Subject: Enclosed robotic laser welding cell, 20 a year

We are steel fabricators and want to build and sell an enclosed robotic laser welding workstation for small sheet-metal shops. A robot arm welds at one station while an operator loads the other. We plan 20 cells a year at a middle price.

The first job is a hat section on its closing plate, in 1.5 mm steel: 860 mm long, 164 wide and 60 high, with a 16.1 mm hole and a matching slot 500 mm apart. Each station must carry 250 kg. The stations should change over within 6 seconds and return to the same place within 0.2 mm, because the laser follows a taught path. Nobody should lift a part above 1.5 m to load it.

The arm carries 20 kg on an ISO 9409-1-50-4-M6 flange and uses a 2 kW fibre laser. We want to make the arm ourselves, with drives that anyone can buy, so that customers can repair it. From outside, the cell must be a Class 1 laser product. People will walk up to the loading side while the arm works; the customer puts up the side fences.

Customers give us a plot of 6 by 9 m including the laser, chiller and fume filter, 4 m of clear height, and a 5 t crane. They have a 400 V, 63 A three-phase socket and air at 6 bar.

Two limits of our shop: we have no press tools or moulds for plastics, and our large welded frames come out up to 3 mm off. We can machine a welded stand, but not a whole wall.

The designer's answer:

**What the brief asks of the structure**

The worst table load is one full station opposite an empty one: 250 × 9.81 × 0.76 m = 1.9 kN m of tipping. With both stations full, the turning inertia is about 830 kg m², an estimate. The arm's worst case is 20 kg at full stretch.

**1. Changing stations through one opening**

Two drawers side by side would need two drives, two doors and two sets of light seals. Two 1,140 mm fixtures would still need a cabin over 2.3 m wide. I choose a table that turns 180 degrees in the front wall. It carries a fixture at each end and a partition across its middle, so one drive moves both stations and closes the opening.

The beam is welded from 80 × 120 × 5 tube. A station of 470 kg, fixture included, puts 4.6 kN × 760 mm / 2 rails / 62,600 mm³ = 28 MPa into each rail.

**2. Turning the table with its centre open**

A gearbox on the axis would block the way for air and cables. The gearbox therefore stands beside the bearing, and a 22-tooth pinion turns a 66-tooth wheel on a spindle with a 100 mm bore. With the 40 to 1 gearbox, the ratio is 120.

- The drive gives 1,000 N m rated and 2,500 peak. At its peak it stops the full table from 90 degrees/s in 830 × 1.57 / 2,500 = 0.52 s.
- The crossed roller bearing sees about 2 × 1.9 / 0.2275 = 17 kN from tipping, plus the weight. Its static rating is 173 kN.
- Two 16 mm dowels carry the peak torque from wheel to spindle at 96 MPa in shear: 2,500 / 0.065 / 2 / 201 mm². The screws only clamp.

**3. Getting from gear play to 0.2 mm**

The teeth have 0.6 mm of backlash at a radius of 165 mm. At the work's far corner, 945 mm out, that is 3.4 mm. A pneumatic pin therefore enters a hardened bush in the beam's end, 940 mm from the axis. The bush's slot points at the axis, so the pin sets the angle alone and the radius may be 1.5 mm out.

Past each station a dog meets a shock absorber. At 45 degrees/s the table carries ½ × 830 × 0.785² = 256 J, and the absorber takes 390 J. At full speed it would carry four times as much, so the drive must hold 45 degrees/s over the last 15 degrees. A drive that still pushes at its rated torque adds 1,000 × 0.025 / 0.207 = 121 J, which leaves little in hand; at peak torque the absorber would not be enough, and a cut of the torque alone leaves a table at 90 degrees/s its 4 × 256 = 1,024 J. The PLC therefore compares the table's speed with its braking curve, which falls to 45 degrees/s at 15 degrees out. When the table is 10 degrees/s over the curve, or past its station, the drive's torque goes off and the motor's brake closes. A table that stays at 90 degrees/s is caught 46 degrees out. After 0.1 s for the brake to close, 37 degrees are left, in which a brake of 10 N m takes 10 × 120 × 0.646 = 775 J and leaves the absorber 249 J. The brake's torque and delay are to be tested.

**4. Closing a moving wall against light**

A fixed rebate would be hit, because the partition's two wings between them sweep the full circle. The frame keeps 15 mm from the opening. Steel lips on both faces narrow this to 4 mm, and rubber flaps between them stop scattered light. The flaps cost up to about 220 N m of drag, an estimate. Walls, the doors below their windows and the wall above the opening have a second steel skin where people stand or the work reflects the beam.

**5. Placing the arm**

Arm and table share one skid, so their distance survives delivery; separate floor anchors would need realigning at each site. The arm stands 2,000 mm behind the table's axis. The wings sweep 1,436 mm, and the shoulder reaches 303 mm forward, so at 1,700 mm they would collide.

The reach to the wrist is 170 + 780 + √(890² + 150²) = 1,853 mm. With the head upright, the furthest corner of the work needs about 1.38 m from the shoulder, of 1.68 m available.

**6. Making an arm from drives on the market**

Base and turret are grey iron. Upper arm, elbow and wrist housing are A356: iron would weigh 2.7 times as much, and J2 has little torque to spare. Figures that use link masses are estimates.

| Axis | Needs | Has, rated |
|---|---|---|
| J1 | no weight; stretched, reaches 110 degrees/s in about 0.4 s | 980 N m |
| J2 | about 1,020 N m at full stretch, the load 0.3 m past the wrist | 1,050 N m |
| J3 | about 390 N m in the same pose | 410 N m |
| J4 | about 66 N m, with the levers of J5 and J6 together | 70 N m |
| J5 | 20 kg at 0.3 m, and the wrist itself: about 61 N m | 63 N m |
| J6 | 20 kg at 0.11 m off axis: 22 N m | 22 N m |

J1 to J3 use cycloidal reducers and have hard stops. J4 to J6 use belts and hollow strain wave units.

**7. Holding the work**

Two locators enter the part's hole and slot. Eight pneumatic toggle clamps per station each press with 60 N m / 0.098 m = 610 N. They close only from the console, and the outer station's air is dumped while anyone stands in the light curtains.

**8. A cabin that forgives its welds**

One welded box would add up every frame's error. Instead, four walls bolt to the skid and a roof bolts to the walls. M8 screws in 15 mm holes allow 3.5 mm each way, and packers from 2 to 8 mm fill the side joints. Posts are 60 mm tube, ribs 40 mm tube and skins 2 mm DC01.

**9. Lines that move**

Air, power and the bus rise through the spindle and twist by half a turn. The arm's harness passes through J1's still centre tube. Fibre, water and gas run outside the arm in a 30 mm conduit on a balancer, because the fibre needs wide bends.

**Making, at 20 a year**

- Frames: sawn tube, welded and painted.
- Plates and skins: laser cut, some bent. Locating faces and holes are machined after welding, where welding would move them.
- Arm: sand castings, which need only patterns and core boxes, then milled. Flanges and forearm tube are turned, and the wrist is milled from a block.
- Wheel and pinion: hobbed in 42CrMo4, with hardened teeth.
- Belt cover: printed in PA12, so no mould.
- Bought: motors, reducers, bearing, clamps, laser head, controls, seals, light curtains and services.

**Assembly and service**

1. Weld and level the skid.
2. Build the table drive in its pedestal, then dowel and bolt it down.
3. Fit beam and partition, set the index pin, then fit the front wall, the pedestal's last two screws and the fixtures.
4. Build the arm and lift it onto its riser.
5. Fit rear wall and side walls, set the cell down in its place and level it again, then fit roof and doors.
6. Connect cabinet, console and services.
7. Set up fences and curtains, test the stops, measure light leakage and teach the paths.

Two side doors give access. A lid opens the pedestal, and J2 and J3 are greased under the upper arm's covers.

**Check against the brief**

- Two stations, 250 kg each: met by calculation. The beam's rails see 28 MPa, where S235 yields at 235, and the bearing about 17 kN plus the weight, of its static 173 kN.
- First job: it fits the locators and lies within reach; the head's way between the clamps and the weld itself are to be tested.
- Arm payload 20 kg: to be tested. With the load's centre 0.3 m from the wrist, J2 and J5 have only about 3% in hand, J3 5%, J4 6% and J6 almost nothing, on estimated masses and without the arm's cables. The sums must be redone with the true masses and the cables; an axis that then falls short needs a stronger drive or lighter links. The load may not be 0.3 m out and 0.11 m off the axis at once, for J5 would then need about 65 N m.
- Tool flange: met, with four M6 on a 50 mm circle, a 63 mm spigot, a 31.5 mm recess and a 6 mm pin hole.
- Arm repairable with market drives: to be tested. Motors and reducers are bought, but J1 to J3 ask for grease ways through the reducers' outputs, which suppliers must confirm. Where they make them only to order, the grease must pass through the castings instead; these reach only the motor's side, so whether it still drives out the old grease is to be tested.
- Changeover in 6 s: about 4.4 s at rated torque, pin included; to be tested.
- Return within 0.2 mm: the pin's clearances add up to 0.08 mm; lean and wear are to be tested.
- Lifting height 1.5 m: met; the part passes over the open clamps at about 1,405 mm.
- Class 1: to be tested by measuring leakage. How long skins and windows withstand a stray 2 kW beam isn't shown, and has to be worked out and tested to IEC 60825-4.
- Safe approach: to be tested by measuring the stop, which also hangs on the gearbox's peak load below. Curtains 2,500 mm before the wall leave 1,094 mm to the sweep. A 0.6 s stop needs 1,600 × 0.6 + 128 = 1,088 mm, so 0.08 s is left for sensing beside 0.52 s of braking. Curtains only 1,200 mm high could be reached over: ISO 13855 adds 1,000 mm for an arm over that height, so the stop would need 960 + 1,000 = 1,960 mm. The upright pair is therefore 1,800 mm long and stands 250 mm above the floor. From a height of 2,000 mm the standard adds nothing for a sweep that ends at 1,696 mm, so the 1,088 mm hold. The curtains need more distance if the measured stop asks for it.
- Plot: not shown yet. The cell takes about 4.7 by 7.2 m before standing room at the console and the cabinet of the arm's controller, which isn't in the model yet. For these, 1.3 m of the width and 1.8 m of the length are left; they have to be laid out.
- Height 4 m: met, 3,534 mm over the hood.
- Crane 5 t: not met as drawn. The mass is within it, on an estimate of 4.2 t, but there are no lifting eyes, so slings must pass under the skid. Under 4 m, only 466 mm is left above the hood for slings and hook. From the roof's edge to a hook at 4 m, slings would lean by atan(1,500 / 710) = 65 degrees, and 60 is the usual limit. The skid therefore needs lifting eyes inside the walls, and the roof must stay off until the cell stands. Slings on the roof's own edges would lean at least as far, so it needs eyes nearer its hood. All these eyes, and whether the tubes under them carry the load, have to be worked out, and both lifts are to be tested.
- Supply: met, about 15 kW, and 7.6 kW more if all six arm motors run at their rating, of the socket's 44 kW.
- Air at 6 bar: to be tested. The clamps and the index pin are rated at the full 6 bar, and filter, valves and regulators lose some of it. The force at the pressure that is left has to be worked out; if it is too low, the cylinders need a larger bore.
- Middle price: not costed. Parts and hours must be added up, and the buyer asked for a figure to hold them against.

One more weak spot: peak table torque asks 2,500 / 3 = 833 N m of a gearbox rated at 400. That must stay an emergency load, and its supplier must confirm it. Every stop by the curtains hangs on it, and a larger gearbox has no room: this one stands 3 mm from the bearing's guard and 25 mm under the beam. Without that word the stop must be held to the rated 1,000 N m, which takes 830 × 1.57 / 1,000 = 1.30 s, and the curtains must stand (1.30 - 0.52) × 1,600 = 1,250 mm further out; of the 1.8 m that the plot has left, that leaves 0.55 m.

Open points, none of them in the model that follows yet:

- These hold up its release: the gearbox's peak load, the lifting eyes of skid and roof, the arm's true masses, the place of its controller, the clamps' and pin's force at the lower pressure, the cost, and the skins' and windows' resistance to the beam.
- Needed before the patterns are made: the grease's way.

design.py (build123d, millimetres) builds the pieces and their assembly, and ends with product, the parts list, where each made piece names the folder of its shop programs. Part 1 of 7:

FILE: design.py
"""Enclosed robotic laser welding cell: a cabin on a skid, a two-station turntable and a six-axis arm."""

import math
from bisect import bisect
from contextlib import contextmanager, nullcontext
from functools import cache
from itertools import accumulate, combinations, cycle, pairwise
from typing import NamedTuple

from build123d import *


# ======================================================================================================================
# Standards and drawing helpers
# ======================================================================================================================
PITCH = {3: 0.5, 4: 0.7, 5: 0.8, 6: 1, 8: 1.25, 10: 1.5, 12: 1.75, 16: 2}  # ISO 261 coarse
CLEAR = {3: 3.4, 4: 4.5, 5: 5.5, 6: 6.6, 8: 9, 10: 11, 12: 13.5, 16: 17.5}  # ISO 273 medium
HEAD = {3: 5.5, 4: 7, 5: 8.5, 6: 10, 8: 13, 10: 16, 12: 18, 16: 24}  # ISO 4762
KEY = {3: 2.5, 4: 3, 5: 4, 6: 5, 8: 6, 10: 8, 12: 10, 16: 14}
NUT = {5: (8, 4.7), 8: (13, 6.8), 16: (24, 14.8)}  # ISO 4032: across flats, height
WASHER, LARGE_WASHER = (5.3, 10, 1), {5: (5.3, 15, 1), 8: (8.4, 23, 4), 12: (13, 35, 5)}  # ISO 7089, ISO 7093 and DIN 6340: hole, outside, thickness
PORT = (8, 1, 11)  # for grease, M8 x 1: thread, pitch, depth of the thread
RIVET_NUT = {4: (6, 12, 6), 6: (9, 16, 8), 8: (11, 19, 10), 10: (13, 23, 12)}  # with a flush head: hole, length, length of the thread
STUD, STUD_FLANGE = (5, 12), (12, 1.5)  # weld stud with a wide foot
SEAT_WASHER = (17, 30, 3)  # ISO 7089 M16
# Of two locators that lie far apart, the second is a dowel in a slotted bush: it holds across the line between them, and lets their pitch be 1.5 out each way
SLOT_DOWEL, SLOT_L, BUSH_D, BUSH_L = (16, 40), 19, 25, 20
LEAD_IN = 0.8  # chamfer on seats and spigots
EDGE_BREAK = 0.3  # on the rims of all laser-cut metal; it is drawn only on the flat skins and plates that lie most open to a hand
SLIP = 0.04  # a spigot is so much under its seat
SLIDING = 0.03  # a hole that slides over a dowel is reamed so much over it
STOCK = 3  # left on cast faces that are machined
DRAFT = 2

UP, DOWN, CORNER = (Align.CENTER, Align.CENTER, Align.MIN), (Align.CENTER, Align.CENTER, Align.MAX), (Align.MIN,) * 3
PX, NX, PY, NY, PZ, NZ = (1, 0, 0), (-1, 0, 0), (0, 1, 0), (0, -1, 0), (0, 0, 1), (0, 0, -1)
SIDES = (-1, 1)
CENTRE = [(0, 0)]


class Holes(NamedTuple):
    """Like holes that go into a plane, against its normal. kind: through, flat, reamed, reamed blind, reamed to the point, tapped, tapped through, port or rivet nut."""
    plane: Plane
    spots: list
    d: float
    depth: float
    kind: str = "through"


class Seat(NamedTuple):
    """A bored seat with a lead-in, about the origin of its plane."""
    plane: Plane
    d: float
    depth: float


class Slot(NamedTuple):
    """A milled slot with round ends and a lead-in, about the origin of its plane and along its X."""
    plane: Plane
    length: float
    width: float
    depth: float


def facing(origin, normal, x_dir=None):
    return Plane(origin, x_dir or (PY if normal in (PX, NX) else PX), normal)


def level(z):
    return Plane.XY.offset(z)


def under(z):
    return facing((0, 0, z), NZ)


def placed(origin, normal=PZ, x_dir=None):
    return facing(origin, normal, x_dir).location


def circle(pcd, count, start=0.0):
    return [(pcd / 2 * math.cos(a), pcd / 2 * math.sin(a)) for k in range(count) for a in [math.radians(start + 360 * k / count)]]


def corners(dx, dy, x=0.0, y=0.0):
    return [(x + i * dx / 2, y + j * dy / 2) for i in SIDES for j in SIDES]


def rectangle(x0, y0, x1, y1):
    return [(x0, y0), (x1, y0), (x1, y1), (x0, y1)]


def centred(w, h):
    return rectangle(-w / 2, -h / 2, w / 2, h / 2)


def outline(points, plane=Plane.XY, radius=0.0):
    """A sketch through the points, with rounded corners if a radius is given."""
    with BuildSketch(plane) as sketch:
        with BuildLine():
            Polyline(*points, close=True)
        make_face()
        if radius:
            fillet(sketch.vertices(), radius)
    return sketch.sketch


def half_section(points):
    """The (r, z) section of a round piece, ready to revolve about Z."""
    return outline(points, Plane.XZ)


def rounded_plate(x0, y0, x1, y1, radius, plane=Plane.XY):
    return outline([(x0, y0), (x1, y0), (x1, y1), (x0, y1)], plane, radius)


def block(x0, x1, y0, y1, z0, z1, mode=Mode.ADD):
    with Locations((x0, y0, z0)):
        Box(x1 - x0, y1 - y0, z1 - z0, align=CORNER, mode=mode)


def round_bar(d, z0, z1, plane=Plane.XY, spots=CENTRE, mode=Mode.ADD):
    with Locations(*[plane.location * Pos(x, y, z0) for x, y in spots]):
        Cylinder(d / 2, z1 - z0, align=UP, mode=mode)


def drill(*groups):
    """Cuts the holes. A blind thread or reamed hole has its drill's run-out under it."""
    for h in groups:
        round_bar(RIVET_NUT[h.d][0] if h.kind == "rivet nut" else h.d, -h.depth, 0, h.plane, h.spots, Mode.SUBTRACT)
        if h.kind == "port":
            round_bar(PORT[0], -PORT[2], 0, h.plane, h.spots, Mode.SUBTRACT)
        if h.kind == "tapped":
            round_bar(tap_drill(h.d), -h.depth - 2 * PITCH[h.d], -h.depth, h.plane, h.spots, Mode.SUBTRACT)
        if h.kind == "reamed blind":
            round_bar(ream_drill(h.d), -h.depth - 1, -h.depth, h.plane, h.spots, Mode.SUBTRACT)


def tap_drill(m):
    return round(m - PITCH[m] + 0.01, 1)


def ream_drill(d):
    return round(d - 0.2, 1) if d < 13 else math.floor(d) - 0.5


def port(plane, depth, spots=CENTRE):
    """A way for grease, with a thread at its mouth."""
    return Holes(plane, spots, PORT[0] - PORT[1], depth, "port")


def bore(*seats):
    for plane, d, depth in seats:
        round_bar(d, -depth, 0, plane, mode=Mode.SUBTRACT)
        with Locations(plane.offset(-LEAD_IN)):
            Cone(d / 2, d / 2 + LEAD_IN, LEAD_IN, align=UP, mode=Mode.SUBTRACT)


def mill_slots(*slots):
    for plane, length, width, depth in slots:
        for grow, deep, taper in ((0, depth, 0), (2 * LEAD_IN, LEAD_IN, 45)):
            with BuildSketch(plane) as sketch:
                SlotOverall(length + grow, width + grow)
            extrude(sketch.sketch, amount=-deep, taper=taper, mode=Mode.SUBTRACT)


def face_off(plane, d):
    """Takes the casting's stock off a round face."""
    round_bar(d, 0, 4 * STOCK, plane, mode=Mode.SUBTRACT)


def threads(*groups):
    return [{"male": False, "d": h.d, "pitch": PITCH[h.d], "from": list(h.plane.from_local_coords((x, y, 0))), "to": list(h.plane.from_local_coords((x, y, -h.depth)))}
            for h in groups for x, y in h.spots]


def port_threads(*ports):
    return [{"male": False, "d": PORT[0], "pitch": PORT[1], "from": list(h.plane.origin), "to": list(h.plane.offset(-PORT[2]).origin)} for h in ports]


def over(place, holes, grip=0.0):
    """The places of screws whose heads bear so far above the holes' mouths."""
    return [place * holes.plane.location * Pos(x, y, grip) for x, y in holes.spots]


def folded(points, t, plane):
    """The section of a bent sheet: its outer face runs through the points, the metal lies to their left, and bends have an inner radius of t."""
    pts = [Vector(*p) for p in points]
    ways = [(b - a).normalized() for a, b in zip(pts, pts[1:])]
    lefts = [Vector(-w.Y, w.X) for w in ways]
    inner = [pts[0] + lefts[0] * t, *(p + (a + b) * (t / (1 + a.dot(b))) for p, a, b in zip(pts[1:-1], lefts, lefts[1:])), pts[-1] + lefts[-1] * t]
    with BuildSketch(plane) as sketch:
        with BuildLine():
            Polyline(*pts, *inner[::-1], close=True)
        make_face()
        for p, q, a, b in zip(pts[1:-1], inner[1:-1], ways, ways[1:]):
            for corner, r in zip((p, q), (2 * t, t) if a.cross(b).Z > 0 else (t, 2 * t)):
                fillet(sketch.vertices().sort_by_distance(corner)[0], r)
    return sketch.sketch


def tray(width, depth, height, t):
    """A sheet with four flanges bent up from z = 0; its corners stay open by the bends' radius."""
    for across, along, plane in ((width, depth, Plane.XZ), (depth, width, Plane.YZ)):
        extrude(folded([(-across / 2, height), (-across / 2, 0), (across / 2, 0), (across / 2, height)], t, plane), amount=along / 2 - 2 * t, both=True)


def tube(section, length):
    """A length of hollow section (width, height, wall) along X from 0."""
    w, h, wall = section
    with BuildSketch(Plane.YZ) as sketch:
        RectangleRounded(w, h, 1.5 * wall)
        RectangleRounded(w - 2 * wall, h - 2 * wall, 0.5 * wall, mode=Mode.SUBTRACT)
    extrude(sketch.sketch, amount=length)


def along(origin, way, up=PZ):
    """The place of a tube that starts at origin and runs that way."""
    return Plane(origin, way, up).location


def section(x, y0, y1, z0, z1, n, mid, slope):
    """A sculpted outline across X: y0 to y1 wide at height mid, z0 to z1 high; n is 2 for an ellipse and 6 for a near square."""
    y, half, edges = (y0 + y1) / 2, (y1 - y0) / 2, []
    for high in (z1 - mid, z0 - mid):
        lean = min(slope * abs(high), 0.6 * half)
        turns = [k * math.pi / 400 for k in range(401)]
        rise = [abs(math.sin(t)) ** (2 / n) if 0 < k < 400 else 0 for k, t in enumerate(turns)]
        fine = [Vector(x, y + (half - lean * r) * math.copysign(abs(math.cos(t)) ** (2 / n), math.cos(t)), mid + high * r) for t, r in zip(turns, rise)]
        run = [0, *accumulate((b - a).length for a, b in zip(fine, fine[1:]))]
        spots = [(bisect(run, s := run[-1] * k / 12) - 1, s) for k in range(1, 12)]
        points = [fine[0], *(fine[i] + (fine[i + 1] - fine[i]) * ((s - run[i]) / (run[i + 1] - run[i])) for i, s in spots), fine[-1]]
        ways = [Vector(0, -lean, way * high).normalized() * (run[-1] / 12) for way in (1, -1)]
        edges.append(Edge.make_spline(points, ways, parameters=list(range(13)), scale=False))
    return Wire(edges)


def even(rows, count=12):
    """Rows at even steps, on curves that pass through the given ones and never overshoot them."""
    steps = [b[0] - a[0] for a, b in zip(rows, rows[1:])]
    rates = [[(v - u) / h for u, v in zip(a, b)] for a, b, h in zip(rows, rows[1:], steps)]
    slopes = [rates[0], *([2 * p * q / (p + q) if p * q > 0 else 0 for p, q in zip(a, b)] for a, b in zip(rates, rates[1:])), rates[-1]]
    out = []
    for i in range(count):
        s, k = i * sum(steps) / (count - 1), 0
        while k < len(steps) - 1 and s > steps[k]:
            s, k = s - steps[k], k + 1
        t, h = s / steps[k], steps[k]
        out.append([(1 + 2 * t) * (1 - t) ** 2 * a + t * (1 - t) ** 2 * h * p + t * t * (3 - 2 * t) * b + t * t * (t - 1) * h * q
                    for a, b, p, q in zip(rows[k], rows[k + 1], slopes[k], slopes[k + 1])])
    return out


def sculpted(rows, wall=0.0, mid=0.0, at=Plane.XY):
    """A smooth solid along X through rows (x, y0, y1, z0, z1, n), drafted both ways from z = mid; with wall, the room inside it."""
    slope = math.tan(math.radians(DRAFT))
    return Solid.make_loft([at * section(x, y0 + wall, y1 - wall, z0 + wall, z1 - wall, n, mid, slope) for x, y0, y1, z0, z1, n in even(rows)])


def cast_hub(d, z0, z1, mid, edge=6):
    """A round boss about Z with rounded edges, drafted both ways from z = mid."""
    slope = math.tan(math.radians(DRAFT))
    with BuildPart() as hub:
        with BuildSketch(Plane.XZ) as sketch:
            add(outline([(0, z0), (d / 2 - slope * (mid - z0), z0), (d / 2, mid), (d / 2 - slope * (z1 - mid), z1), (0, z1)]))
            fillet([v for v in sketch.vertices() if v.X > 1 and abs(v.Y - mid) > 1], edge)
        revolve(axis=Axis.Z)
    return hub.part


def roof(x0, x1, half, draft=DRAFT):
    """A section from x0 to x1 and half high each way, whose ends lean in from the parting by the draft."""
    lean = half * math.tan(math.radians(draft))
    return [(x0, -half), (x1, -half), (x1 + lean, 0), (x1, half), (x0, half), (x0 - lean, 0)]


# ======================================================================================================================
# Fasteners
# ======================================================================================================================
@cache
def make_screw(m, length):
    """ISO 4762."""
    with BuildPart() as screw:
        r, tip = HEAD[m] / 2, min(0.12 * m, 0.6)
        revolve(half_section([(0, -length), (m / 2 - tip, -length), (m / 2, tip - length), (m / 2, 0), (r, 0), (r, 0.9 * m), (0.9 * r, m), (0, m)]), Axis.Z)
        with BuildSketch(level(m)):
            RegularPolygon(KEY[m] / 2, 6, major_radius=False)
        extrude(amount=-0.55 * m, mode=Mode.SUBTRACT)
    return screw.part


@cache
def make_nut(m):
    """ISO 4032."""
    with BuildPart() as nut:
        with BuildSketch():
            RegularPolygon(NUT[m][0] / 2, 6, major_radius=False)
            Circle(m / 2, mode=Mode.SUBTRACT)
        extrude(amount=NUT[m][1])
    return nut.part


def make_rivet_nut(m):
    """Its face lies on z = 0. It is drawn without its rim and the bulge behind the wall."""
    d, length, thread = RIVET_NUT[m]
    with BuildPart() as nut:
        round_bar(d, -length, 0)
        round_bar(m, -length, 0, mode=Mode.SUBTRACT)
        round_bar(m + 0.3, thread - length, 0, mode=Mode.SUBTRACT)
    return nut.part


def rivet_thread(m):
    return Holes(level(RIVET_NUT[m][2] - RIVET_NUT[m][1]), CENTRE, m, RIVET_NUT[m][2])


def make_weld_stud():
    """The top of its foot lies on z = 0."""
    with BuildPart() as stud:
        round_bar(STUD_FLANGE[0], -STUD_FLANGE[1], 0)
        round_bar(STUD[0], 0, STUD[1])
        chamfer(stud.edges().sort_by(Axis.Z)[-1], 0.5)
    return stud.part


@cache
def make_dowel(d, length):
    """ISO 2338."""
    with BuildPart() as pin:
        round_bar(d, 0, length)
        chamfer(pin.edges().filter_by(GeomType.CIRCLE), d / 10)
    return pin.part


def make_slotted_bush(length, width):
    """Its slot lies along X, and its mouth on z = 0."""
    r = (BUSH_D + 0.03) / 2
    with BuildPart() as bush:
        revolve(half_section([(0, 0), (r, 0), (r, length - 2), (r - 0.3, length), (0, length)]), Axis.Z)
        with BuildSketch() as slot:
            SlotOverall(SLOT_L, width)
        extrude(slot.sketch, amount=length, mode=Mode.SUBTRACT)
        chamfer(bush.faces().sort_by(Axis.Z)[0].inner_wires()[0].edges(), LEAD_IN)
    return bush.part


def make_washer(d, outside, t):
    with BuildPart() as washer:
        round_bar(outside, 0, t)
        round_bar(d, 0, t, mode=Mode.SUBTRACT)
    return washer.part


def make_o_ring(d, cord):
    """ISO 3601, drawn free."""
    with BuildPart() as ring:
        Torus((d + cord) / 2, cord / 2)
    return ring.part


def make_grease_nipple():
    """DIN 71412 A."""
    with BuildPart() as nipple:
        revolve(half_section([(0, -5.5), (PORT[0] / 2, -5.5), (PORT[0] / 2, 0), (3.5, 3), (2.4, 6.5), (3.25, 8), (2.2, 10.5), (0, 10.5)]), Axis.Z)
        with BuildSketch():
            RegularPolygon(4.5, 6, major_radius=False)
        extrude(amount=3)
    return nipple.part


def make_port_plug():
    """DIN 906; its taper is drawn straight."""
    with BuildPart() as plug:
        round_bar(PORT[0], -8, 0)
        with BuildSketch():
            RegularPolygon(2, 6, major_radius=False)
        extrude(amount=-4, mode=Mode.SUBTRACT)
    return plug.part


@cache
def make_pipe_clamp(d):
    """It stands on z = 0 and grips along X. Its two halves are drawn as one."""
    with BuildPart() as clamp:
        extrude(rounded_plate(-15, -d / 2 - 15, 15, d / 2 + 15, 4), amount=d + CLAMP_RIM, dir=PZ)
        round_bar(d, -15, 15, facing((0, 0, d / 2 + CLAMP_SEAT), PX), mode=Mode.SUBTRACT)
        drill(Holes(level(d + CLAMP_RIM), clamp_spots(d), CLEAR[6], d + CLAMP_RIM))
    return clamp.part


CLAMP_SEAT, CLAMP_RIM, CLAMP_ARM_T = 10, 17, 8  # a pipe clamp under its bore, and more than its bore in all; the plate that carries it


def clamp_spots(d):
    return [(0, s * (d / 2 + 7)) for s in SIDES]


def clamp_taps(d, x, across=False):
    """For a pipe clamp at x, which grips along the plate or across it."""
    return Holes(level(CLAMP_ARM_T), [(x + y, 0) if across else (x, y) for _, y in clamp_spots(d)], 6, CLAMP_ARM_T, "tapped through")


def clamp_arm(taps, end, screws):
    """A plate that carries a pipe clamp, and is screwed on at its other end."""
    half = max(y for _, y in taps.spots + screws.spots) + 9
    with BuildPart() as arm:
        extrude(rounded_plate(taps.spots[0][0] - 10, -half, end, half, 6), amount=CLAMP_ARM_T, dir=PZ)
        drill(taps, Holes(level(CLAMP_ARM_T), screws.spots, CLEAR[screws.d], CLAMP_ARM_T))
    return arm.part


# ======================================================================================================================
# Bought drive units
# ======================================================================================================================
class Servo(NamedTuple):
    """An AC servo with brake and absolute encoder. Its flat flange lies on z = 0, and its shaft points up from a spigot that is pilot high."""
    flange: float
    thick: float
    spigot: float
    pcd: float
    screw: int
    shaft: float
    reach: float
    key: float
    end_screw: int
    length: float
    pilot: float


class Reducer(NamedTuple):
    """A closed reducer with its own output bearing. Its flange seats on z = 0, with the spigot below and the output above."""
    flange: float
    thick: float
    body: float
    depth: float
    high: float
    out: float
    pcd: float
    count: int
    screw: int
    out_pcd: float
    out_count: int
    out_screw: int
    bore: float


class Wave(NamedTuple):
    """The hollow input shaft of a strain wave unit."""
    shaft: float
    end: float
    below: float
    pcd: float
    screw: int


SERVO_130 = Servo(130, 14, 110, 145, 8, 22, 58, 6, 6, 250, 5)
SERVO_110 = Servo(110, 12, 95, 130, 8, 19, 55, 6, 6, 215, 5)
SERVO_60 = Servo(60, 8, 50, 70, 5, 14, 30, 5, 5, 135, 3)
SPIGOT_H = 3
J1_REDUCER = Reducer(250, 22, 210, 15, 57, 170, 231, 8, 10, 126, 6, 12, 66)
J2_REDUCER = Reducer(244, 22, 204, 15, 77, 176, 224, 8, 10, 116, 12, 12, 35)
J3_REDUCER = Reducer(190, 20, 160, 12, 64, 128, 175, 8, 8, 84, 6, 12, 35)
J4_REDUCER, J4_WAVE = Reducer(147, 11, 115, 32.5, 28, 97, 132, 8, 5, 72, 6, 6, 36), Wave(44, 54, 39.5, 45, 4)
J5_REDUCER, J5_WAVE = Reducer(115, 9, 90, 27.5, 24, 76, 102, 8, 4, 57, 6, 5, 29), Wave(35, 42, 33.5, 35.5, 3)
J6_REDUCER, J6_WAVE = Reducer(95, 8, 74, 25.5, 22, 62, 84, 8, 4, 46, 4, 4, 21), Wave(26, 34, 31.5, 27.5, 3)
PROUD = 6  # an output stands so far out of its case
DOWEL_ROOM = 1  # the dowels of J1 to J4 have so much room at each end of their slots, and under their tips
RUN = 0.4  # gap between the parts of a unit that turn in each other
INPUT_D, INPUT_NOSE = 34, 20  # input gear of a cycloidal reducer
J1_OFFSET = 112  # of the J1 motor from the axis
CENTRE_GEAR_H = 21
# O-rings, each squeezed by a fifth: on the spigots of J1 to J3, in the bore of J1, and in recesses of the castings under the motors' flanges and on the outputs
GROOVE = {2: (2.8, 1.6), 3: (4, 2.35)}  # cord: width, depth
CASE_RING_Z, TUBE_RING_Z = -6.5, 45
OUTPUT_RINGS, GREASE_WAY_D = {J1_REDUCER: (10, 2), J2_REDUCER: (90, 2), J3_REDUCER: (60, 2)}, 8  # they close round the outputs' grease ways

PULLEY_TEETH, BELT_PITCH, BELT_W, BELT_T = 36, 5, 9, 1.75  # HTD 5M
PULLEY_D, PULLEY_W, PULLEY_HUB = PULLEY_TEETH * BELT_PITCH / math.pi - 1.14, 14, 26
BALL_BEARING = (12, 28, 8)  # 6001
ABUTMENT_D, RETAINER_D, RETAINER_T = 24, 46, 2  # bore of the faces on both sides of its outer ring; the steel ring that is one of them
BEVEL_BOX, BEVEL_SHAFT, BEVEL_SLEEVE, BEVEL_GEAR, BEVEL_SCREWS = 48, 10, 18, (23, 12, 18), corners(36, 36)
CROSS_D, CROSS_FLAT = 12, 1.5


def servo_spots(s):
    return circle(s.pcd, 4, 45)


def servo_taps(s, plane, depth):
    return Holes(plane, servo_spots(s), s.screw, depth, "tapped")


def shaft_end(s):
    return Holes(level(s.reach), CENTRE, s.end_screw, 3 * s.end_screw, "tapped")


def case_spots(r):
    return circle(r.pcd, r.count, 180 / r.count)


def output_spots(r):
    return circle(r.out_pcd, r.out_count, 22.5 if r.out_count == 4 else 0)


def output_dowel(r):
    """Diameter and length of the dowel that clocks a link on its output; half of it is pressed into the output."""
    return (8, 20) if r.out_screw > 8 else (4, 12)


def dowel_spot(r, hand=1):
    """Between two screws, or outside them where they stand close. hand is -1 as seen from the other side."""
    return circle(r.out_pcd + 30 * (r.out_count > 6), 1, hand * (180 / r.out_count + 22.5 * (r.out_count == 4)))


def dowel_hole(r, plane, depth, hand=1):
    return Holes(plane, dowel_spot(r, hand), output_dowel(r)[0] + SLIDING, depth, "reamed")


def dowel_slot(r, floor):
    """In the floor of a link's seat. The seat centres the link and the slot points at its axis, so the dowel sets the angle alone."""
    (d, length), at = output_dowel(r), floor.from_local_coords(dowel_spot(r, -1)[0])
    return Slot(Plane(at, at - floor.origin, floor.z_dir), d + 2 * DOWEL_ROOM, d + SLIP, length / 2 + DOWEL_ROOM)


def case_ring(r):
    return r.body - 5, 3


def motor_ring(s):
    return s.spigot + 4, 2


def ring_recess(plane, ring, spots=CENTRE):
    """For an O-ring between two faces; the grease presses it against the recess's wall."""
    d, cord = ring
    return Holes(plane, spots, d + 2 * cord + 1, GROOVE[cord][1], "flat")


def grease_spots(r):
    """Where the grease passes an output's face: between two screws on J1, and round the centre cap on J2 and J3."""
    return circle(r.out_pcd, 1, 90) if r == J1_REDUCER else circle((r.bore + OUTPUT_RINGS[r][0]) / 2, 3)


def output_taps(r):
    return Holes(level(r.high), output_spots(r), r.out_screw, 2.4 * r.out_screw, "tapped")


def wave_taps(w):
    return Holes(under(-w.below), circle(w.pcd, 3, 60), w.screw, 2.4 * w.screw, "tapped")


def servo_plugs(s):
    """Where the power plug and the encoder plug leave a servo, both toward +X."""
    return [(s.flange / 2 + (22 if s.flange > 100 else 6), 0, -k * s.length) for k in (0.62, 0.9)]


def keyed_bore(d, key, z0, z1):
    round_bar(d + SLIP, z0, z1, mode=Mode.SUBTRACT)
    block(0, d / 2 + key / 2, -key / 2 - 0.01, key / 2 + 0.01, z0, z1, Mode.SUBTRACT)


@cache
def make_servo_case(s):
    a, cut = s.flange / 2, s.flange - (s.pcd / 2 - HEAD[s.screw] / 2 - 1) * math.sqrt(2)
    octagon = [(a, cut - a), (a, a - cut), (a - cut, a), (cut - a, a), (-a, a - cut), (-a, cut - a), (cut - a, -a), (a - cut, -a)]
    with BuildPart() as case:
        extrude(rounded_plate(-a, -a, a, a, 0.08 * a), amount=-s.thick)
        extrude(outline(octagon, level(-s.thick)), amount=s.thick - 0.55 * s.length)  # stator
        round_bar(1.8 * a, -0.57 * s.length, -0.55 * s.length)
        extrude(outline(octagon, level(-0.57 * s.length)), amount=-0.23 * s.length)  # brake
        round_bar(1.6 * a, -s.length, -0.8 * s.length)  # encoder
        fillet(case.edges().sort_by(Axis.Z)[0], 0.1 * a)
        round_bar(s.spigot - SLIP, 0, s.pilot)
        chamfer(case.edges().sort_by(Axis.Z)[-1], 0.5)
        for x, _, z in servo_plugs(s):
            round_bar(0.2 * s.flange, 0.7 * a, x, facing((0, 0, z), PX))
        drill(Holes(Plane.XY, servo_spots(s), CLEAR[s.screw], s.thick))
        round_bar(s.shaft + 0.1, -0.8 * s.length, s.pilot, mode=Mode.SUBTRACT)
        round_bar(0.9 * a + 2 * RUN, -0.52 * s.length - RUN, RUN - 0.14 * s.length, mode=Mode.SUBTRACT)
    return case.part


@cache
def make_servo_rotor(s):
    with BuildPart() as rotor:
        round_bar(s.shaft, RUN - 0.8 * s.length, s.reach)
        chamfer(rotor.edges().sort_by(Axis.Z)[-1], 0.5)
        round_bar(0.45 * s.flange, -0.52 * s.length, -0.14 * s.length)
        block(0, s.shaft / 2 + 0.4 * s.key, -s.key / 2, s.key / 2, 0.35 * s.reach, s.reach - 2)  # DIN 6885 key
        drill(shaft_end(s))
    return rotor.part


def bearing_line(r, gap):
    """Where case and output meet, from the top down: the rollers' track is drawn as one ridge."""
    x, z = r.out / 2 + gap, r.high / 2 - 2
    return [(x, z + 4), (x + 3, z + 1), (x + 3, z - 1), (x, z - 4)]


@cache
def make_reducer_case(r, wave=None):
    a, top, back = (r.body - SLIP) / 2, r.high - PROUD, wave.shaft / 2 + RUN if wave else r.out / 2 + RUN
    floor = [(r.out / 2 + RUN, 0), (back, 0)] if wave else []
    with BuildPart() as case:
        revolve(half_section([(back, -r.depth), (a - LEAD_IN, -r.depth), (a, LEAD_IN - r.depth), (a, 0), (r.flange / 2, 0), (r.flange / 2, r.thick), (a, r.thick),
                              (a, top - 1), (a - 1, top), (r.out / 2 + RUN, top), *bearing_line(r, RUN), *floor]), Axis.Z)
        drill(Holes(level(r.thick), case_spots(r), CLEAR[r.screw], r.thick))
        if not wave:
            wide, deep = GROOVE[3]
            revolve(half_section(rectangle(a - deep, CASE_RING_Z - wide / 2, a + 1, CASE_RING_Z + wide / 2)), Axis.Z, mode=Mode.SUBTRACT)
    return case.part


@cache
def make_reducer_output(r, wave=None):
    a, inside = r.out / 2, wave.shaft / 2 + RUN if wave else r.bore / 2
    low, spigot = RUN if wave else 1 - r.depth, a - SLIP / 2
    with BuildPart() as output:
        revolve(half_section([(inside, low), (inside, r.high), (spigot - 0.5, r.high), (spigot, r.high - 0.5), (spigot, r.high - PROUD), *bearing_line(r, 0), (a, low)]), Axis.Z)
        if r == J1_REDUCER:  # the centre gear behind the carrier
            round_bar(r.out - 20, -r.depth - 1, low)
            round_bar(2 * J1_OFFSET - INPUT_D - 1, -r.depth - CENTRE_GEAR_H, -r.depth - 1)
            round_bar(r.bore, -r.depth - CENTRE_GEAR_H, low, mode=Mode.SUBTRACT)
            round_bar(CENTRE_TUBE[0] + 2 * GROOVE[2][1], TUBE_RING_Z - GROOVE[2][0] / 2, TUBE_RING_Z + GROOVE[2][0] / 2, mode=Mode.SUBTRACT)
        elif not wave:  # a cap keeps the grease in
            round_bar(r.bore + 1, r.high - 8, r.high)
        if not wave:
            drill(Holes(level(r.high), grease_spots(r), GREASE_WAY_D, r.high + r.depth + CENTRE_GEAR_H))
        drill(output_taps(r), Holes(level(r.high), dowel_spot(r), output_dowel(r)[0] - 0.02, output_dowel(r)[1] / 2))
    return output.part


@cache
def make_wave_generator(r, w):
    with BuildPart() as shaft:
        revolve(half_section([(r.bore / 2, -w.below), (w.end / 2, -w.below), (w.end / 2, -r.depth - RUN), (w.shaft / 2, -r.depth - RUN), (w.shaft / 2, r.high - 1), (r.bore / 2, r.high - 1)]), Axis.Z)
        drill(wave_taps(w))
    return shaft.part


@cache
def make_input_gear(s):
    """It slips over the servo's shaft and is drawn against its end."""
    with BuildPart() as gear:
        round_bar(INPUT_D, s.pilot + 1, s.reach + INPUT_NOSE)
        chamfer(gear.edges().filter_by(GeomType.CIRCLE), 1)
        keyed_bore(s.shaft, s.key, 0, s.reach)
        top = level(s.reach + INPUT_NOSE)
        drill(Holes(top, CENTRE, CLEAR[s.end_screw], INPUT_NOSE), Holes(top, CENTRE, HEAD[s.end_screw] + 1, INPUT_NOSE / 2))
    return gear.part


def pulley_rim(z, flanges=2):
    """The toothed rim from z upward, between two flanges or on the lower one alone."""
    with BuildSketch(level(z + 1)) as teeth:
        Circle(PULLEY_D / 2)
        with PolarLocations(PULLEY_D / 2 - 0.6, PULLEY_TEETH):
            Circle(1.5, mode=Mode.SUBTRACT)
    extrude(teeth.sketch, amount=PULLEY_W - flanges)
    for low in (z, z + PULLEY_W - 1)[:flanges]:
        round_bar(PULLEY_D + 5, low, low + 1)


@cache
def make_motor_pulley(z, flanges=2):
    """For the 60 flange servo, with its rim z above the flange."""
    s, top = SERVO_60, max(z + PULLEY_W, SERVO_60.reach + 4)
    with BuildPart() as pulley:
        pulley_rim(z, flanges)
        round_bar(PULLEY_HUB, 9, top)
        keyed_bore(s.shaft, s.key, 0, s.reach)
        drill(Holes(level(top), CENTRE, CLEAR[s.end_screw], top))
        round_bar(HEAD[s.end_screw] + 2, s.reach + 4, top + 1, mode=Mode.SUBTRACT)
    return pulley.part


@cache
def make_input_pulley(r, w):
    """A lip centres it on a wave generator's end. That of J5 holds the cross shaft's bearing. The J4 pulleys have one flange each, on opposite sides, so their belt slides on."""
    with BuildPart() as pulley:
        pulley_rim(0, 1 if r == J4_REDUCER else 2)
        round_bar(w.end + 6, -SPIGOT_H, 0)
        bore(Seat(under(-SPIGOT_H), w.end + SLIP, SPIGOT_H))
        drill(Holes(level(PULLEY_W), wave_taps(w).spots, CLEAR[w.screw], PULLEY_W))
        if r == J5_REDUCER:
            drill(Holes(level(PULLEY_W), CENTRE, ABUTMENT_D, PULLEY_W), Holes(level(PULLEY_W), CENTRE, BALL_BEARING[1] - 0.02, BALL_BEARING[2]))
        else:
            drill(Holes(level(PULLEY_W), CENTRE, r.bore, PULLEY_W))
    return pulley.part


def flatted_bore(z0, z1):
    with BuildSketch(level(z0)) as sketch:
        Circle((CROSS_D + SLIP) / 2)
        with Locations((CROSS_D - CROSS_FLAT + SLIP, 0)):
            Rectangle(CROSS_D, CROSS_D, mode=Mode.SUBTRACT)
    extrude(sketch.sketch, amount=z1 - z0, mode=Mode.SUBTRACT)


@cache
def make_belt(centres):
    """Drawn lying on the tips of the teeth."""
    with BuildPart() as belt:
        with BuildSketch(level((PULLEY_W - BELT_W) / 2)):
            with Locations((centres / 2, 0)):
                SlotCenterToCenter(centres, PULLEY_D + 2 * BELT_T)
                SlotCenterToCenter(centres, PULLEY_D, mode=Mode.SUBTRACT)
        extrude(amount=BELT_W)
    return belt.part


@cache
def make_bearing_ring(outer):
    d, od, width = BALL_BEARING
    with BuildPart() as ring:
        round_bar(od if outer else 17.1, 0, width)
        round_bar(17.6 if outer else d, 0, width, mode=Mode.SUBTRACT)
    return ring.part


# ======================================================================================================================
# The six-axis arm. In its frame X is forward, Y to the left and Z up, from the middle of its foot. It stands in the cabin
# ======================================================================================================================
SHOULDER_OUT, SHOULDER_UP, UPPER_ARM, ELBOW_UP, FOREARM, WRIST = 170, 550, 780, 150, 890, 110
PILOT = 4  # a link is centred so deep on an output
# The patterns get R5 fillets where a casting's bodies meet; the castings are drawn without them
ALONG_Z = Plane((0, 0, 0), PZ, PY)  # for bodies that rise along Z and part on Y = 0
RANGES = {"J1": (-155, 155), "J2": (-65, 140), "J3": (-110, 75), "J4": (-180, 180), "J5": (-205, 25), "J6": (-360, 360)}
# Hard stops of J1 to J3 (ISO 10218-1): just past each end of its range, a sleeved pin on one link meets a steel segment on the other
STOP_PIN, STOP_STUD, STOP_OVERRUN, SEGMENT_T = (36, 45), (16, 20), 2, 25
STOP_RADII = {"J1": 160, "J2": 142, "J3": 115}


def zero_hole(origin, normal, depth=7):
    """The two links of an axis have one each. With the axis as drawn, a gauge with two pins enters both and gives back its zero."""
    return Holes(facing(origin, normal), CENTRE, 4, depth, "reamed to the point")


def segment_half(axis):
    """Half the angle that a stop segment takes up."""
    low, high = RANGES[axis]
    return 180 - (high - low) / 2 - STOP_OVERRUN - math.degrees(math.asin(STOP_PIN[0] / 2 / STOP_RADII[axis]))


def stop_segment(axis, middle, inner, outer, spots, m):
    """A part of a ring about the axis, whose middle lies at that angle. Of the screws' spots it takes those that it covers."""
    half, at = segment_half(axis), lambda r, a: circle(2 * r, 1, a)[0]
    with BuildPart() as segment:
        with BuildSketch() as sketch:
            with BuildLine():
                for r in (inner, outer):
                    ThreePointArc(*[at(r, middle + k * half) for k in (-1, 0, 1)])
                for s in SIDES:
                    Line(at(inner, middle + s * half), at(outer, middle + s * half))
            make_face()
            fillet(sketch.vertices(), 3)
        extrude(amount=SEGMENT_T, dir=PZ)
        drill(Holes(level(SEGMENT_T), covered(axis, middle, spots), CLEAR[m], SEGMENT_T))
    return segment.part


def covered(axis, middle, spots):
    return [(x, y) for x, y in spots if Vector(x, y).get_angle(Vector(*circle(2, 1, middle)[0])) < segment_half(axis)]


def make_stop_pin():
    """A steel pin with a shoulder and a hexagon socket, in a polyurethane sleeve."""
    with BuildPart() as pin:
        round_bar(STOP_PIN[0], 0, STOP_PIN[1])
        chamfer(pin.edges().filter_by(GeomType.CIRCLE), 2)
        round_bar(STOP_STUD[0], -STOP_STUD[1], 0)
        with BuildSketch(level(STOP_PIN[1])):
            RegularPolygon(KEY[STOP_STUD[0]] / 2, 6, major_radius=False)
        extrude(amount=-10, mode=Mode.SUBTRACT)
    return pin.part


# Base: a bell, open below
FOOT, FOOT_T, FOOT_BOLTS, BASE_H, BASE_WALL, DECK_T = 400, 25, corners(330, 330), 230, 10, 22
BASE_LOW, BASE_TOP = 290, 220  # across its rounded square, at the foot and at the deck
PORCH_X, PORCH_W, PORCH_H = 178, 220, 170  # the box at its back that carries the connector plate
PORCH = facing((-PORCH_X, 0, 98), NX)
PORCH_FACE, PORCH_WINDOW, PORCH_PLATE = (-130, -90, 130, 68, 12), (166, 90, 12), (206, 124, 3)
BASE_TOP_FACE, BASE_DECK = level(BASE_H), under(BASE_H - PILOT - DECK_T + 2)
BASE_SEAT = Seat(BASE_TOP_FACE, J1_REDUCER.out, PILOT)
BASE_TOP_HOLES = [Holes(level(BASE_H - PILOT), output_spots(J1_REDUCER), CLEAR[12], DECK_T), Holes(level(FOOT_T + 2), FOOT_BOLTS, 30, 4, "flat"),
                  Holes(level(FOOT_T - 2), FOOT_BOLTS, CLEAR[16], FOOT_T - 2)]
TOOLING_HOLES = Holes(under(0), corners(200, 360), CLEAR[6], FOOT_T)  # the foot is held by them on the mill
BASE_SPOT_FACES = Holes(BASE_DECK.offset(4), output_spots(J1_REDUCER), 22, 4, "flat")
PORCH_TAPS = Holes(PORCH, corners(188, 70), 5, 10, "tapped")
TOWER_W, BASE_FACE_D = 116, 390  # the porch rises to the deck and carries the stop of J1
J1_STOP_TAPS = Holes(BASE_TOP_FACE, [(-152, s * 18) for s in SIDES], 12, PILOT + DECK_T, "tapped through")
BASE_PIN_Y, BASE_PIN = 170, (12, 30)
BASE_DOWEL, BASE_BUSH = (Holes(under(0), [(0, s * BASE_PIN_Y)], d, FOOT_T, "reamed") for s, d in zip(SIDES, (BASE_PIN[0] + SLIDING, BUSH_D)))
DECK_HALF, DECK_MID = 114, BASE_H - PILOT - DECK_T / 2  # the deck's rim, at half its thickness
BASE_CLOCKING, BASE_ZERO = dowel_slot(J1_REDUCER, level(BASE_H - PILOT)), zero_hole((0, DECK_HALF, DECK_MID), PY, 8)
DRAIN_RECESS = ring_recess(level(BASE_H - PILOT), OUTPUT_RINGS[J1_REDUCER], [(x, -y) for x, y in grease_spots(J1_REDUCER)])
DRAIN_WAY, J1_OUTLET = DRAIN_RECESS._replace(d=GREASE_WAY_D, depth=DECK_T / 2 + 4), port(facing((0, -DECK_HALF, DECK_MID), NY), DECK_HALF - J1_REDUCER.out_pcd / 2)
# The centre tube stands still with the base, and parts the harness from the grease of J1
CENTRE_TUBE, CENTRE_FLANGE, CENTRE_TUBE_L, SHAFT_SEAL = (65, 57), (80, 4), 128, (80, 8)  # outside and bore; diameter and thickness; the seal's outside and width
CENTRE_SEAT = Seat(level(BASE_H - PILOT), CENTRE_FLANGE[0] + SLIP, CENTRE_FLANGE[1])
CENTRE_TUBE_SECTION = [(CENTRE_TUBE[1] / 2 + 1.5, 0), (CENTRE_FLANGE[0] / 2 - 0.5, 0), (CENTRE_FLANGE[0] / 2, 0.5), (CENTRE_FLANGE[0] / 2, CENTRE_FLANGE[1]), (CENTRE_TUBE[0] / 2, CENTRE_FLANGE[1]),
                       (CENTRE_TUBE[0] / 2, CENTRE_TUBE_L - 4), (CENTRE_TUBE[0] / 2 - 1.5, CENTRE_TUBE_L), (CENTRE_TUBE[1] / 2 + 1.5, CENTRE_TUBE_L), (CENTRE_TUBE[1] / 2, CENTRE_TUBE_L - 1.5), (CENTRE_TUBE[1] / 2, 1.5)]


def drafted(x0, y0, x1, y1, radius, z0, z1, lean):
    """A rounded block whose sides lean in by so much from z0 to z1."""
    return loft([rounded_plate(x0, y0, x1, y1, radius, level(z0)), rounded_plate(x0 + lean, y0 + lean, x1 - lean, y1 - lean, radius, level(z1))], mode=Mode.PRIVATE)


@cache
def base_casting():
    """Without its cored inside."""
    a, rear = BASE_LOW / 2, PORCH_X + STOCK + 5
    with BuildPart() as casting:
        add(drafted(-FOOT / 2, -FOOT / 2, FOOT / 2, FOOT / 2, 35, -STOCK, FOOT_T, 1))
        add(drafted(-a, -a, a, a, 95, 0, BASE_H + STOCK, (BASE_LOW - BASE_TOP) / 2))
        add(drafted(-rear, -PORCH_W / 2 - 5, 0, PORCH_W / 2 + 5, 10, 0, PORCH_H, 5))
        add(drafted(5 - rear, -TOWER_W / 2, 0, TOWER_W / 2, 10, PORCH_H - 5, BASE_H + STOCK, 2))
    return casting.part


@cache
def base_room():
    a = BASE_LOW / 2 - BASE_WALL
    with BuildPart() as room:
        add(drafted(-a, -a, a, a, 85, -STOCK, BASE_H - PILOT - DECK_T, (BASE_LOW - BASE_TOP) / 2 - 4))
        add(drafted(16 - PORCH_X, 14 - PORCH_W / 2, 0, PORCH_W / 2 - 14, 8, -STOCK, PORCH_H - BASE_WALL, 5))
        add(drafted(12 - PORCH_X, 12 - TOWER_W / 2, 0, TOWER_W / 2 - 12, 8, PORCH_H - 3 * BASE_WALL, BASE_H - PILOT - DECK_T, 2))
    return room.part


def make_arm_base():
    w, h, r = PORCH_WINDOW
    with BuildPart() as base:
        add(base_casting())
        add(base_room(), mode=Mode.SUBTRACT)
        block(-FOOT, FOOT, -FOOT, FOOT, -2 * STOCK, 0, Mode.SUBTRACT)
        face_off(BASE_TOP_FACE, BASE_FACE_D)
        bore(BASE_SEAT, CENTRE_SEAT)
        drill(Holes(BASE_TOP_FACE, CENTRE, CENTRE_TUBE[1] + 3, PILOT + DECK_T), *BASE_TOP_HOLES, BASE_SPOT_FACES, TOOLING_HOLES, J1_STOP_TAPS, BASE_DOWEL, BASE_BUSH, BASE_ZERO)
        mill_slots(BASE_CLOCKING)
        drill(DRAIN_RECESS, DRAIN_WAY, J1_OUTLET)
        extrude(rounded_plate(*PORCH_FACE, PORCH), amount=4 * STOCK, mode=Mode.SUBTRACT)
        extrude(rounded_plate(-w / 2, -h / 2, w / 2, h / 2, r, PORCH), amount=-24, mode=Mode.SUBTRACT)
        drill(PORCH_TAPS)
    return base.part


def make_j1_stop():
    return stop_segment("J1", 180, 130, PORCH_X, J1_STOP_TAPS.spots, J1_STOP_TAPS.d)


def make_centre_tube():
    with BuildPart() as sleeve:
        revolve(half_section(CENTRE_TUBE_SECTION), Axis.Z)
    return sleeve.part


def make_shaft_seal():
    """Its open side, with the sprung lip, faces the grease at +Z. The lips are drawn free."""
    r, outside, w = CENTRE_TUBE[0] / 2, SHAFT_SEAL[0] / 2, SHAFT_SEAL[1]
    with BuildPart() as seal:
        revolve(half_section([(r - 0.1, 0), (outside + 0.1, 0), (outside + 0.1, w), (outside - 2, w), (outside - 2, 2), (r + 2.5, 2), (r + 2.5, w - 0.5), (r + 1.5, w - 0.5), (r - 0.3, w - 2), (r + 1.2, 2)]), Axis.Z)
    return seal.part


def motor_bore(recess, s, case_seat=None):
    """A motor's seat starts on the floor of its O-ring's recess. In a hub it runs right through, in line with the reducer's."""
    floor = recess.plane.offset(-recess.depth)
    return Seat(floor, s.spigot, (floor.origin - case_seat.plane.origin).length - case_seat.depth if case_seat else s.pilot)


# Turret: its origin is the seat of the J1 reducer, whose output is bolted to the base
TURRET_UP = BASE_H - PILOT + J1_REDUCER.high
TURRET_D, TURRET_H, GEAR_ROOM_H = 270, 62, 41
J1_SEAT = under(0)
J1_MOTOR_FACE = facing((-J1_OFFSET, 0, SERVO_130.reach + INPUT_NOSE + J1_REDUCER.depth + 1), PZ, NY)
J2_SEAT = facing((SHOULDER_OUT, 35, SHOULDER_UP - TURRET_UP), PY)
J2_MOTOR_FACE = facing((SHOULDER_OUT, -18, SHOULDER_UP - TURRET_UP), NY, NZ)
J2_HUB_D, MOTOR_PAD_D = 266, 184
TURRET_NECK = [(45, 40, 128, -62, 62, 2.5), (76, 44, 146, -42, 46, 3), (120, 54, 196, -20, 31, 3.5), (160, 62, 240, -10, 29, 4), (215, 70, 270, -8, 28, 4)]
J1_CASE_SEAT = Seat(J1_SEAT, J1_REDUCER.body, J1_REDUCER.depth + 1)
J1_CASE_TAPS = Holes(J1_SEAT, case_spots(J1_REDUCER), J1_REDUCER.screw, 21, "tapped")
J1_MOTOR_RECESS, J2_MOTOR_RECESS = (ring_recess(face, motor_ring(SERVO_130)) for face in (J1_MOTOR_FACE, J2_MOTOR_FACE))
J1_MOTOR_SEAT, J1_MOTOR_TAPS = motor_bore(J1_MOTOR_RECESS, SERVO_130), servo_taps(SERVO_130, J1_MOTOR_FACE, 19)
J1_PINION_HOLE = Holes(J1_MOTOR_FACE, CENTRE, INPUT_D + 6, SERVO_130.reach + INPUT_NOSE + 4, "flat")
J2_CASE_SEAT = Seat(J2_SEAT, J2_REDUCER.body, J2_REDUCER.depth + 1)
J2_CASE_TAPS = Holes(J2_SEAT, case_spots(J2_REDUCER), J2_REDUCER.screw, 21, "tapped")
J2_MOTOR_SEAT, J2_MOTOR_TAPS = motor_bore(J2_MOTOR_RECESS, SERVO_130, J2_CASE_SEAT), servo_taps(SERVO_130, J2_MOTOR_FACE, 19)
SHOULDER_Z = SHOULDER_UP - TURRET_UP
NOSE, NOSE_TAP = (108, -4, STOP_RADII["J1"] + 24, 34), Holes(J1_SEAT, [(STOP_RADII["J1"], 0)], STOP_STUD[0], 24, "tapped")  # it carries the stop pin of J1
SEAL_SEAT = Seat(under(GEAR_ROOM_H), SHAFT_SEAL[0], SHAFT_SEAL[1] + 1)
# Each cycloidal reducer has a nipple on one side and a plug on the other, so fresh grease drives the old right through it.
# On J1 it goes in at the turret's roof and out through the base; on J2 and J3 in at the upper arm's hubs and out on the motor's side
J1_INLET = port(level(TURRET_H), TURRET_H - GEAR_ROOM_H + 1, [(0, 80)])
J2_OUTLET = port(facing((SHOULDER_OUT + J2_HUB_D / 2, 6, SHOULDER_Z), PX), (J2_HUB_D - SERVO_130.spigot) / 2 + 1)
TURRET_ZEROS = [zero_hole((0, TURRET_D / 2 + 1, 12), PY), zero_hole((SHOULDER_OUT + J2_HUB_D / 2, 25, SHOULDER_Z), PX)]
J2_STOP_AT = sum(RANGES["J2"]) / 2 + 90  # opposite the middle of the pin's way
HARNESS_D, HARNESS_CLAMP_X = 40, -4 - SHOULDER_OUT  # a clamp behind the shoulder holds the harness under its loop
HARNESS_FACE = facing(J2_MOTOR_FACE.origin, NY)
HARNESS_TAPS = Holes(HARNESS_FACE, [(-79, s * 16) for s in SIDES], 6, 14, "tapped")
HARNESS_CLAMP_TAPS = clamp_taps(HARNESS_D, HARNESS_CLAMP_X, across=True)


def turret_rooms(prints=0.0):
    """The gear room, with the way of the centre tube."""
    r, way = J1_REDUCER.body / 2 - STOCK, CENTRE_TUBE[0] / 2 + 2.5
    with BuildPart() as room:
        revolve(half_section([(0, -10 - prints), (r, -10 - prints), (r, GEAR_ROOM_H - 5), (r - 5, GEAR_ROOM_H), (way, GEAR_ROOM_H),
                              (way, J1_MOTOR_FACE.origin.Z + 10 + prints), (0, J1_MOTOR_FACE.origin.Z + 10 + prints)]), Axis.Z)
    return room.part


def hub_hollow(seat, motor_seat, parting):
    """What the two halves of the mould leave free in a joint's hub: the reducer's recess and the hole through it."""
    r, back, slope = seat.d / 2 - STOCK, seat.depth + motor_seat.depth, math.tan(math.radians(DRAFT))
    floor, hole = STOCK - seat.depth, motor_seat.d / 2 - STOCK - 1
    with BuildPart() as hollow:
        revolve(half_section([(0, 10), (r, 10), (r - 1, floor), (hole + slope * (floor + parting), floor), (hole, -parting),
                              (hole + slope * (back + 10 - parting), -back - 10), (0, -back - 10)]), Axis.Z)
    return seat.plane.location * hollow.part

@cache
def turret_casting():
    """Without the cored gear room."""
    top, y0, y1 = J1_MOTOR_FACE.origin.Z + STOCK, J2_MOTOR_FACE.origin.Y, J2_SEAT.origin.Y
    shoulder = placed((SHOULDER_OUT, 0, SHOULDER_UP - TURRET_UP), PY)
    with BuildPart() as foot:
        round_bar(TURRET_D, -10, TURRET_H + 10)
        extrude(outline(roof(-2, TURRET_H - 2, TURRET_D / 2, 1.5), Plane(x_dir=PZ, z_dir=NX, origin=(0, 0, 0))), amount=TURRET_D, both=True, mode=Mode.INTERSECT)
    with BuildPart() as pad:
        extrude(outline([(y - J1_OFFSET + 68, x) for y, x in roof(-136, -4, 68)], level(20), 8), amount=top)
        extrude(outline(roof(26, top, 70), Plane(x_dir=PZ, z_dir=NX, origin=(0, 0, 0))), amount=TURRET_D, both=True, mode=Mode.INTERSECT)
    with BuildPart() as casting:
        add(foot.part)
        add(pad.part)
        nose = Rot(90, 0, 0) * drafted(*NOSE, 6, 0, 25, 1)
        add([nose, nose.mirror(Plane.XZ)])
        add(sculpted(TURRET_NECK, at=ALONG_Z))
        add(shoulder * cast_hub(J2_HUB_D, y0 + 6, y1 + STOCK, 0, 5))
        add(shoulder * cast_hub(MOTOR_PAD_D, y0 - STOCK, 10, 0, 2))
        add(hub_hollow(J2_CASE_SEAT, J2_MOTOR_SEAT, y1), mode=Mode.SUBTRACT)
    return casting.part


def make_turret():
    with BuildPart() as turret:
        add(turret_casting())
        add(turret_rooms(), mode=Mode.SUBTRACT)
        for plane, d in ((J1_SEAT, BASE_FACE_D), (J1_MOTOR_FACE, MOTOR_PAD_D + 14), (J2_SEAT, J2_HUB_D + 4), (J2_MOTOR_FACE, MOTOR_PAD_D + 4)):
            face_off(plane, d)
        bore(J1_CASE_SEAT, SEAL_SEAT, J1_MOTOR_SEAT, J2_CASE_SEAT, J2_MOTOR_SEAT)
        drill(J1_MOTOR_RECESS, J2_MOTOR_RECESS, J1_CASE_TAPS, J1_MOTOR_TAPS, J1_PINION_HOLE, J2_CASE_TAPS, J2_MOTOR_TAPS, NOSE_TAP, HARNESS_TAPS, J1_INLET, J2_OUTLET, *TURRET_ZEROS)
    return turret.part


def make_j2_stop():
    """It lies on the reducer's flange, under three of its screws."""
    return stop_segment("J2", J2_STOP_AT, J2_REDUCER.body / 2 + 0.5, STOP_RADII["J2"] + 8, case_spots(J2_REDUCER), J2_REDUCER.screw)


def make_harness_arm():
    return clamp_arm(HARNESS_CLAMP_TAPS, -SERVO_130.flange / 2 - 2, HARNESS_TAPS)


# Upper arm: a hollow casting beside the turret. Its origin is the middle of the J2 output, X runs to J3 and Z outward
ARM_SIDE = J2_SEAT.origin.Y + J2_REDUCER.high
ARM_T, ARM_MID, ARM_WALL, ARM_PAD, ARM_RIM = 92, 46, 12, 18, 15
ARM_ROWS = [(40, -92, 92, 10, 82, 3.5), (190, -92, 68, 11, 81, 3.5), (390, -88, 40, 13, 79, 3.5), (600, -68, 48, 13, 79, 3.5), (750, -64, 64, 12, 80, 3.5)]
ARM_HUBS = [(0, 226, 150, J2_REDUCER), (UPPER_ARM, 180, 116, J3_REDUCER)]  # place, outside, opening, reducer
ARM_PORTS, ARM_PORT_D = [(200, -12), (600, -10)], 44  # the harness goes in and out
ARM_COVER_RIM, ARM_COVER_T = 20, 3
# A steel ring spreads the load of each hub's screws, so the cast aluminium under it bears less than 90 MPa at 60 kN a screw
LOAD_RING_T, LOAD_RING_Z, LOAD_RING_W = 8, ARM_PAD - 2, {J2_REDUCER: 30, J3_REDUCER: 28}
ARM_RECESSES = [ring_recess(facing((x, 0, 0), NZ), OUTPUT_RINGS[r]) for x, _, _, r in ARM_HUBS]
ARM_INLETS = port(level(LOAD_RING_Z), LOAD_RING_Z, [(x, 0) for x, *_ in ARM_HUBS])
ARM_PIN_XS, ARM_PIN_PAD = (STOP_RADII["J2"], UPPER_ARM - STOP_RADII["J3"]), 23  # the stop pins stand on pads beside the hubs
ARM_PIN_TAPS = Holes(under(-PILOT), [(x, 0) for x in ARM_PIN_XS], STOP_STUD[0], 30, "tapped through")
ARM_CLOCKING = [dowel_slot(r, facing((x, 0, 0), NZ)) for x, _, _, r in ARM_HUBS]
ARM_ZEROS = [zero_hole((x, s * d / 2, 9), (0, s, 0), 8) for (x, d, _, _), s in zip(ARM_HUBS, (1, -1))]


def arm_hub_features(x, d, opening, r):
    """A hub's seat, its bolt holes, the face for its load ring, and the threads of its cover."""
    inner, outer = facing((x, 0, -PILOT), NZ), facing((x, 0, ARM_T), PZ)
    return (Seat(inner, r.out, PILOT), Holes(inner.offset(-PILOT), output_spots(r), CLEAR[r.out_screw], ARM_PAD),
            Holes(facing((x, 0, LOAD_RING_Z + 4), PZ), CENTRE, r.out_pcd + LOAD_RING_W[r] + 1, 4, "flat"), Holes(outer, circle(opening + ARM_COVER_RIM, 4, 45), 5, 9, "tapped"))


@cache
def upper_arm_outside():
    with BuildPart() as outside:
        add(sculpted(ARM_ROWS, mid=ARM_MID))
        for x, d, _, _ in ARM_HUBS:
            add(Pos(x, 0, 0) * cast_hub(d, -PILOT - STOCK, ARM_T + STOCK, ARM_MID, 10))
        for x, reach in zip(ARM_PIN_XS, ((2.5, 1), (1, 2.5))):
            add(drafted(x - reach[0] * ARM_PIN_PAD, -ARM_PIN_PAD, x + reach[1] * ARM_PIN_PAD, ARM_PIN_PAD, ARM_PIN_PAD - 3, 30, -PILOT - STOCK, 1.5))
    return outside.part


@cache
def upper_arm_room(prints=0.0):
    with BuildPart() as room:
        add(sculpted(ARM_ROWS, ARM_WALL, ARM_MID))
        for x, d, opening, _ in ARM_HUBS:
            add(Pos(x, 0, 0) * cast_hub(d - 2 * ARM_WALL - 2, ARM_PAD, ARM_T - ARM_RIM, ARM_MID, 6))
            round_bar(opening, ARM_MID, ARM_T + STOCK + 1 + prints, spots=[(x, 0)])
        round_bar(ARM_PORT_D, 5 - prints, ARM_MID - 5, spots=ARM_PORTS)
    return room.part


def make_upper_arm():
    with BuildPart() as arm:
        add(upper_arm_outside())
        add(upper_arm_room(), mode=Mode.SUBTRACT)
        for hub in ARM_HUBS:
            seat, bolts, ring_face, taps = arm_hub_features(*hub)
            face_off(seat.plane, 2 * (STOP_RADII["J2"] + 2 * ARM_PIN_PAD))
            face_off(taps.plane, hub[1] + 4)
            bore(seat)
            drill(bolts, ring_face, taps)
        drill(ARM_PIN_TAPS, ARM_INLETS, *ARM_RECESSES, *ARM_ZEROS)
        mill_slots(*ARM_CLOCKING)
    return arm.part


def make_load_ring(r):
    with BuildPart() as ring:
        round_bar(r.out_pcd + LOAD_RING_W[r], 0, LOAD_RING_T)
        drill(Holes(level(LOAD_RING_T), CENTRE, r.out_pcd - LOAD_RING_W[r], LOAD_RING_T), Holes(level(LOAD_RING_T), output_spots(r), CLEAR[r.out_screw], LOAD_RING_T))
    return ring.part


def arm_cover(hub):
    with BuildPart() as cover:
        round_bar(hub[2] + 2 * ARM_COVER_RIM, 0, ARM_COVER_T)
        drill(Holes(level(ARM_COVER_T), arm_hub_features(*hub)[3].spots, CLEAR[5], ARM_COVER_T))
    return cover.part


def make_shoulder_cover():
    return arm_cover(ARM_HUBS[0])


def make_elbow_cover():
    return arm_cover(ARM_HUBS[1])


# Elbow: its origin is on J3, in the arm's middle plane
J3_SEAT = facing((0, ARM_SIDE - J3_REDUCER.high, 0), PY)
J3_MOTOR_FACE = facing((0, -12, 0), NY, NX)
J3_HUB_D, J3_PAD_D, BARREL_D, BARREL_TOP_D, BARREL_BACK = 206, 156, 156, 108, 92
J4_CENTRES, J5_CENTRES, J6_CENTRES = 75, 160, 260  # belts 330, 500 and 700 long
J4_SEAT = facing((166, 0, ELBOW_UP), PX)
J4_BACK = facing((BARREL_BACK, 0, ELBOW_UP), NX, PZ)  # its x runs up, to the motor
BELT_ROOM_D, MOTOR_PLATE_T = 72, 6
ELBOW_WEB = [(-50, 20, 80, -4, 40, 3), (0, 20, 128, -6, 43, 3.5), (55, 40, 154, -8, 44, 4), (105, 100, 160, -7, 42, 4)]
J3_CASE_SEAT = Seat(J3_SEAT, J3_REDUCER.body, J3_REDUCER.depth + 1)
J3_CASE_TAPS = Holes(J3_SEAT, case_spots(J3_REDUCER), J3_REDUCER.screw, 18, "tapped")
J3_MOTOR_RECESS = ring_recess(J3_MOTOR_FACE, motor_ring(SERVO_110))
J3_MOTOR_SEAT, J3_MOTOR_TAPS = motor_bore(J3_MOTOR_RECESS, SERVO_110, J3_CASE_SEAT), servo_taps(SERVO_110, J3_MOTOR_FACE, 16)
J4_CASE_SEAT = Seat(J4_SEAT, J4_REDUCER.body, J4_REDUCER.depth + 1)
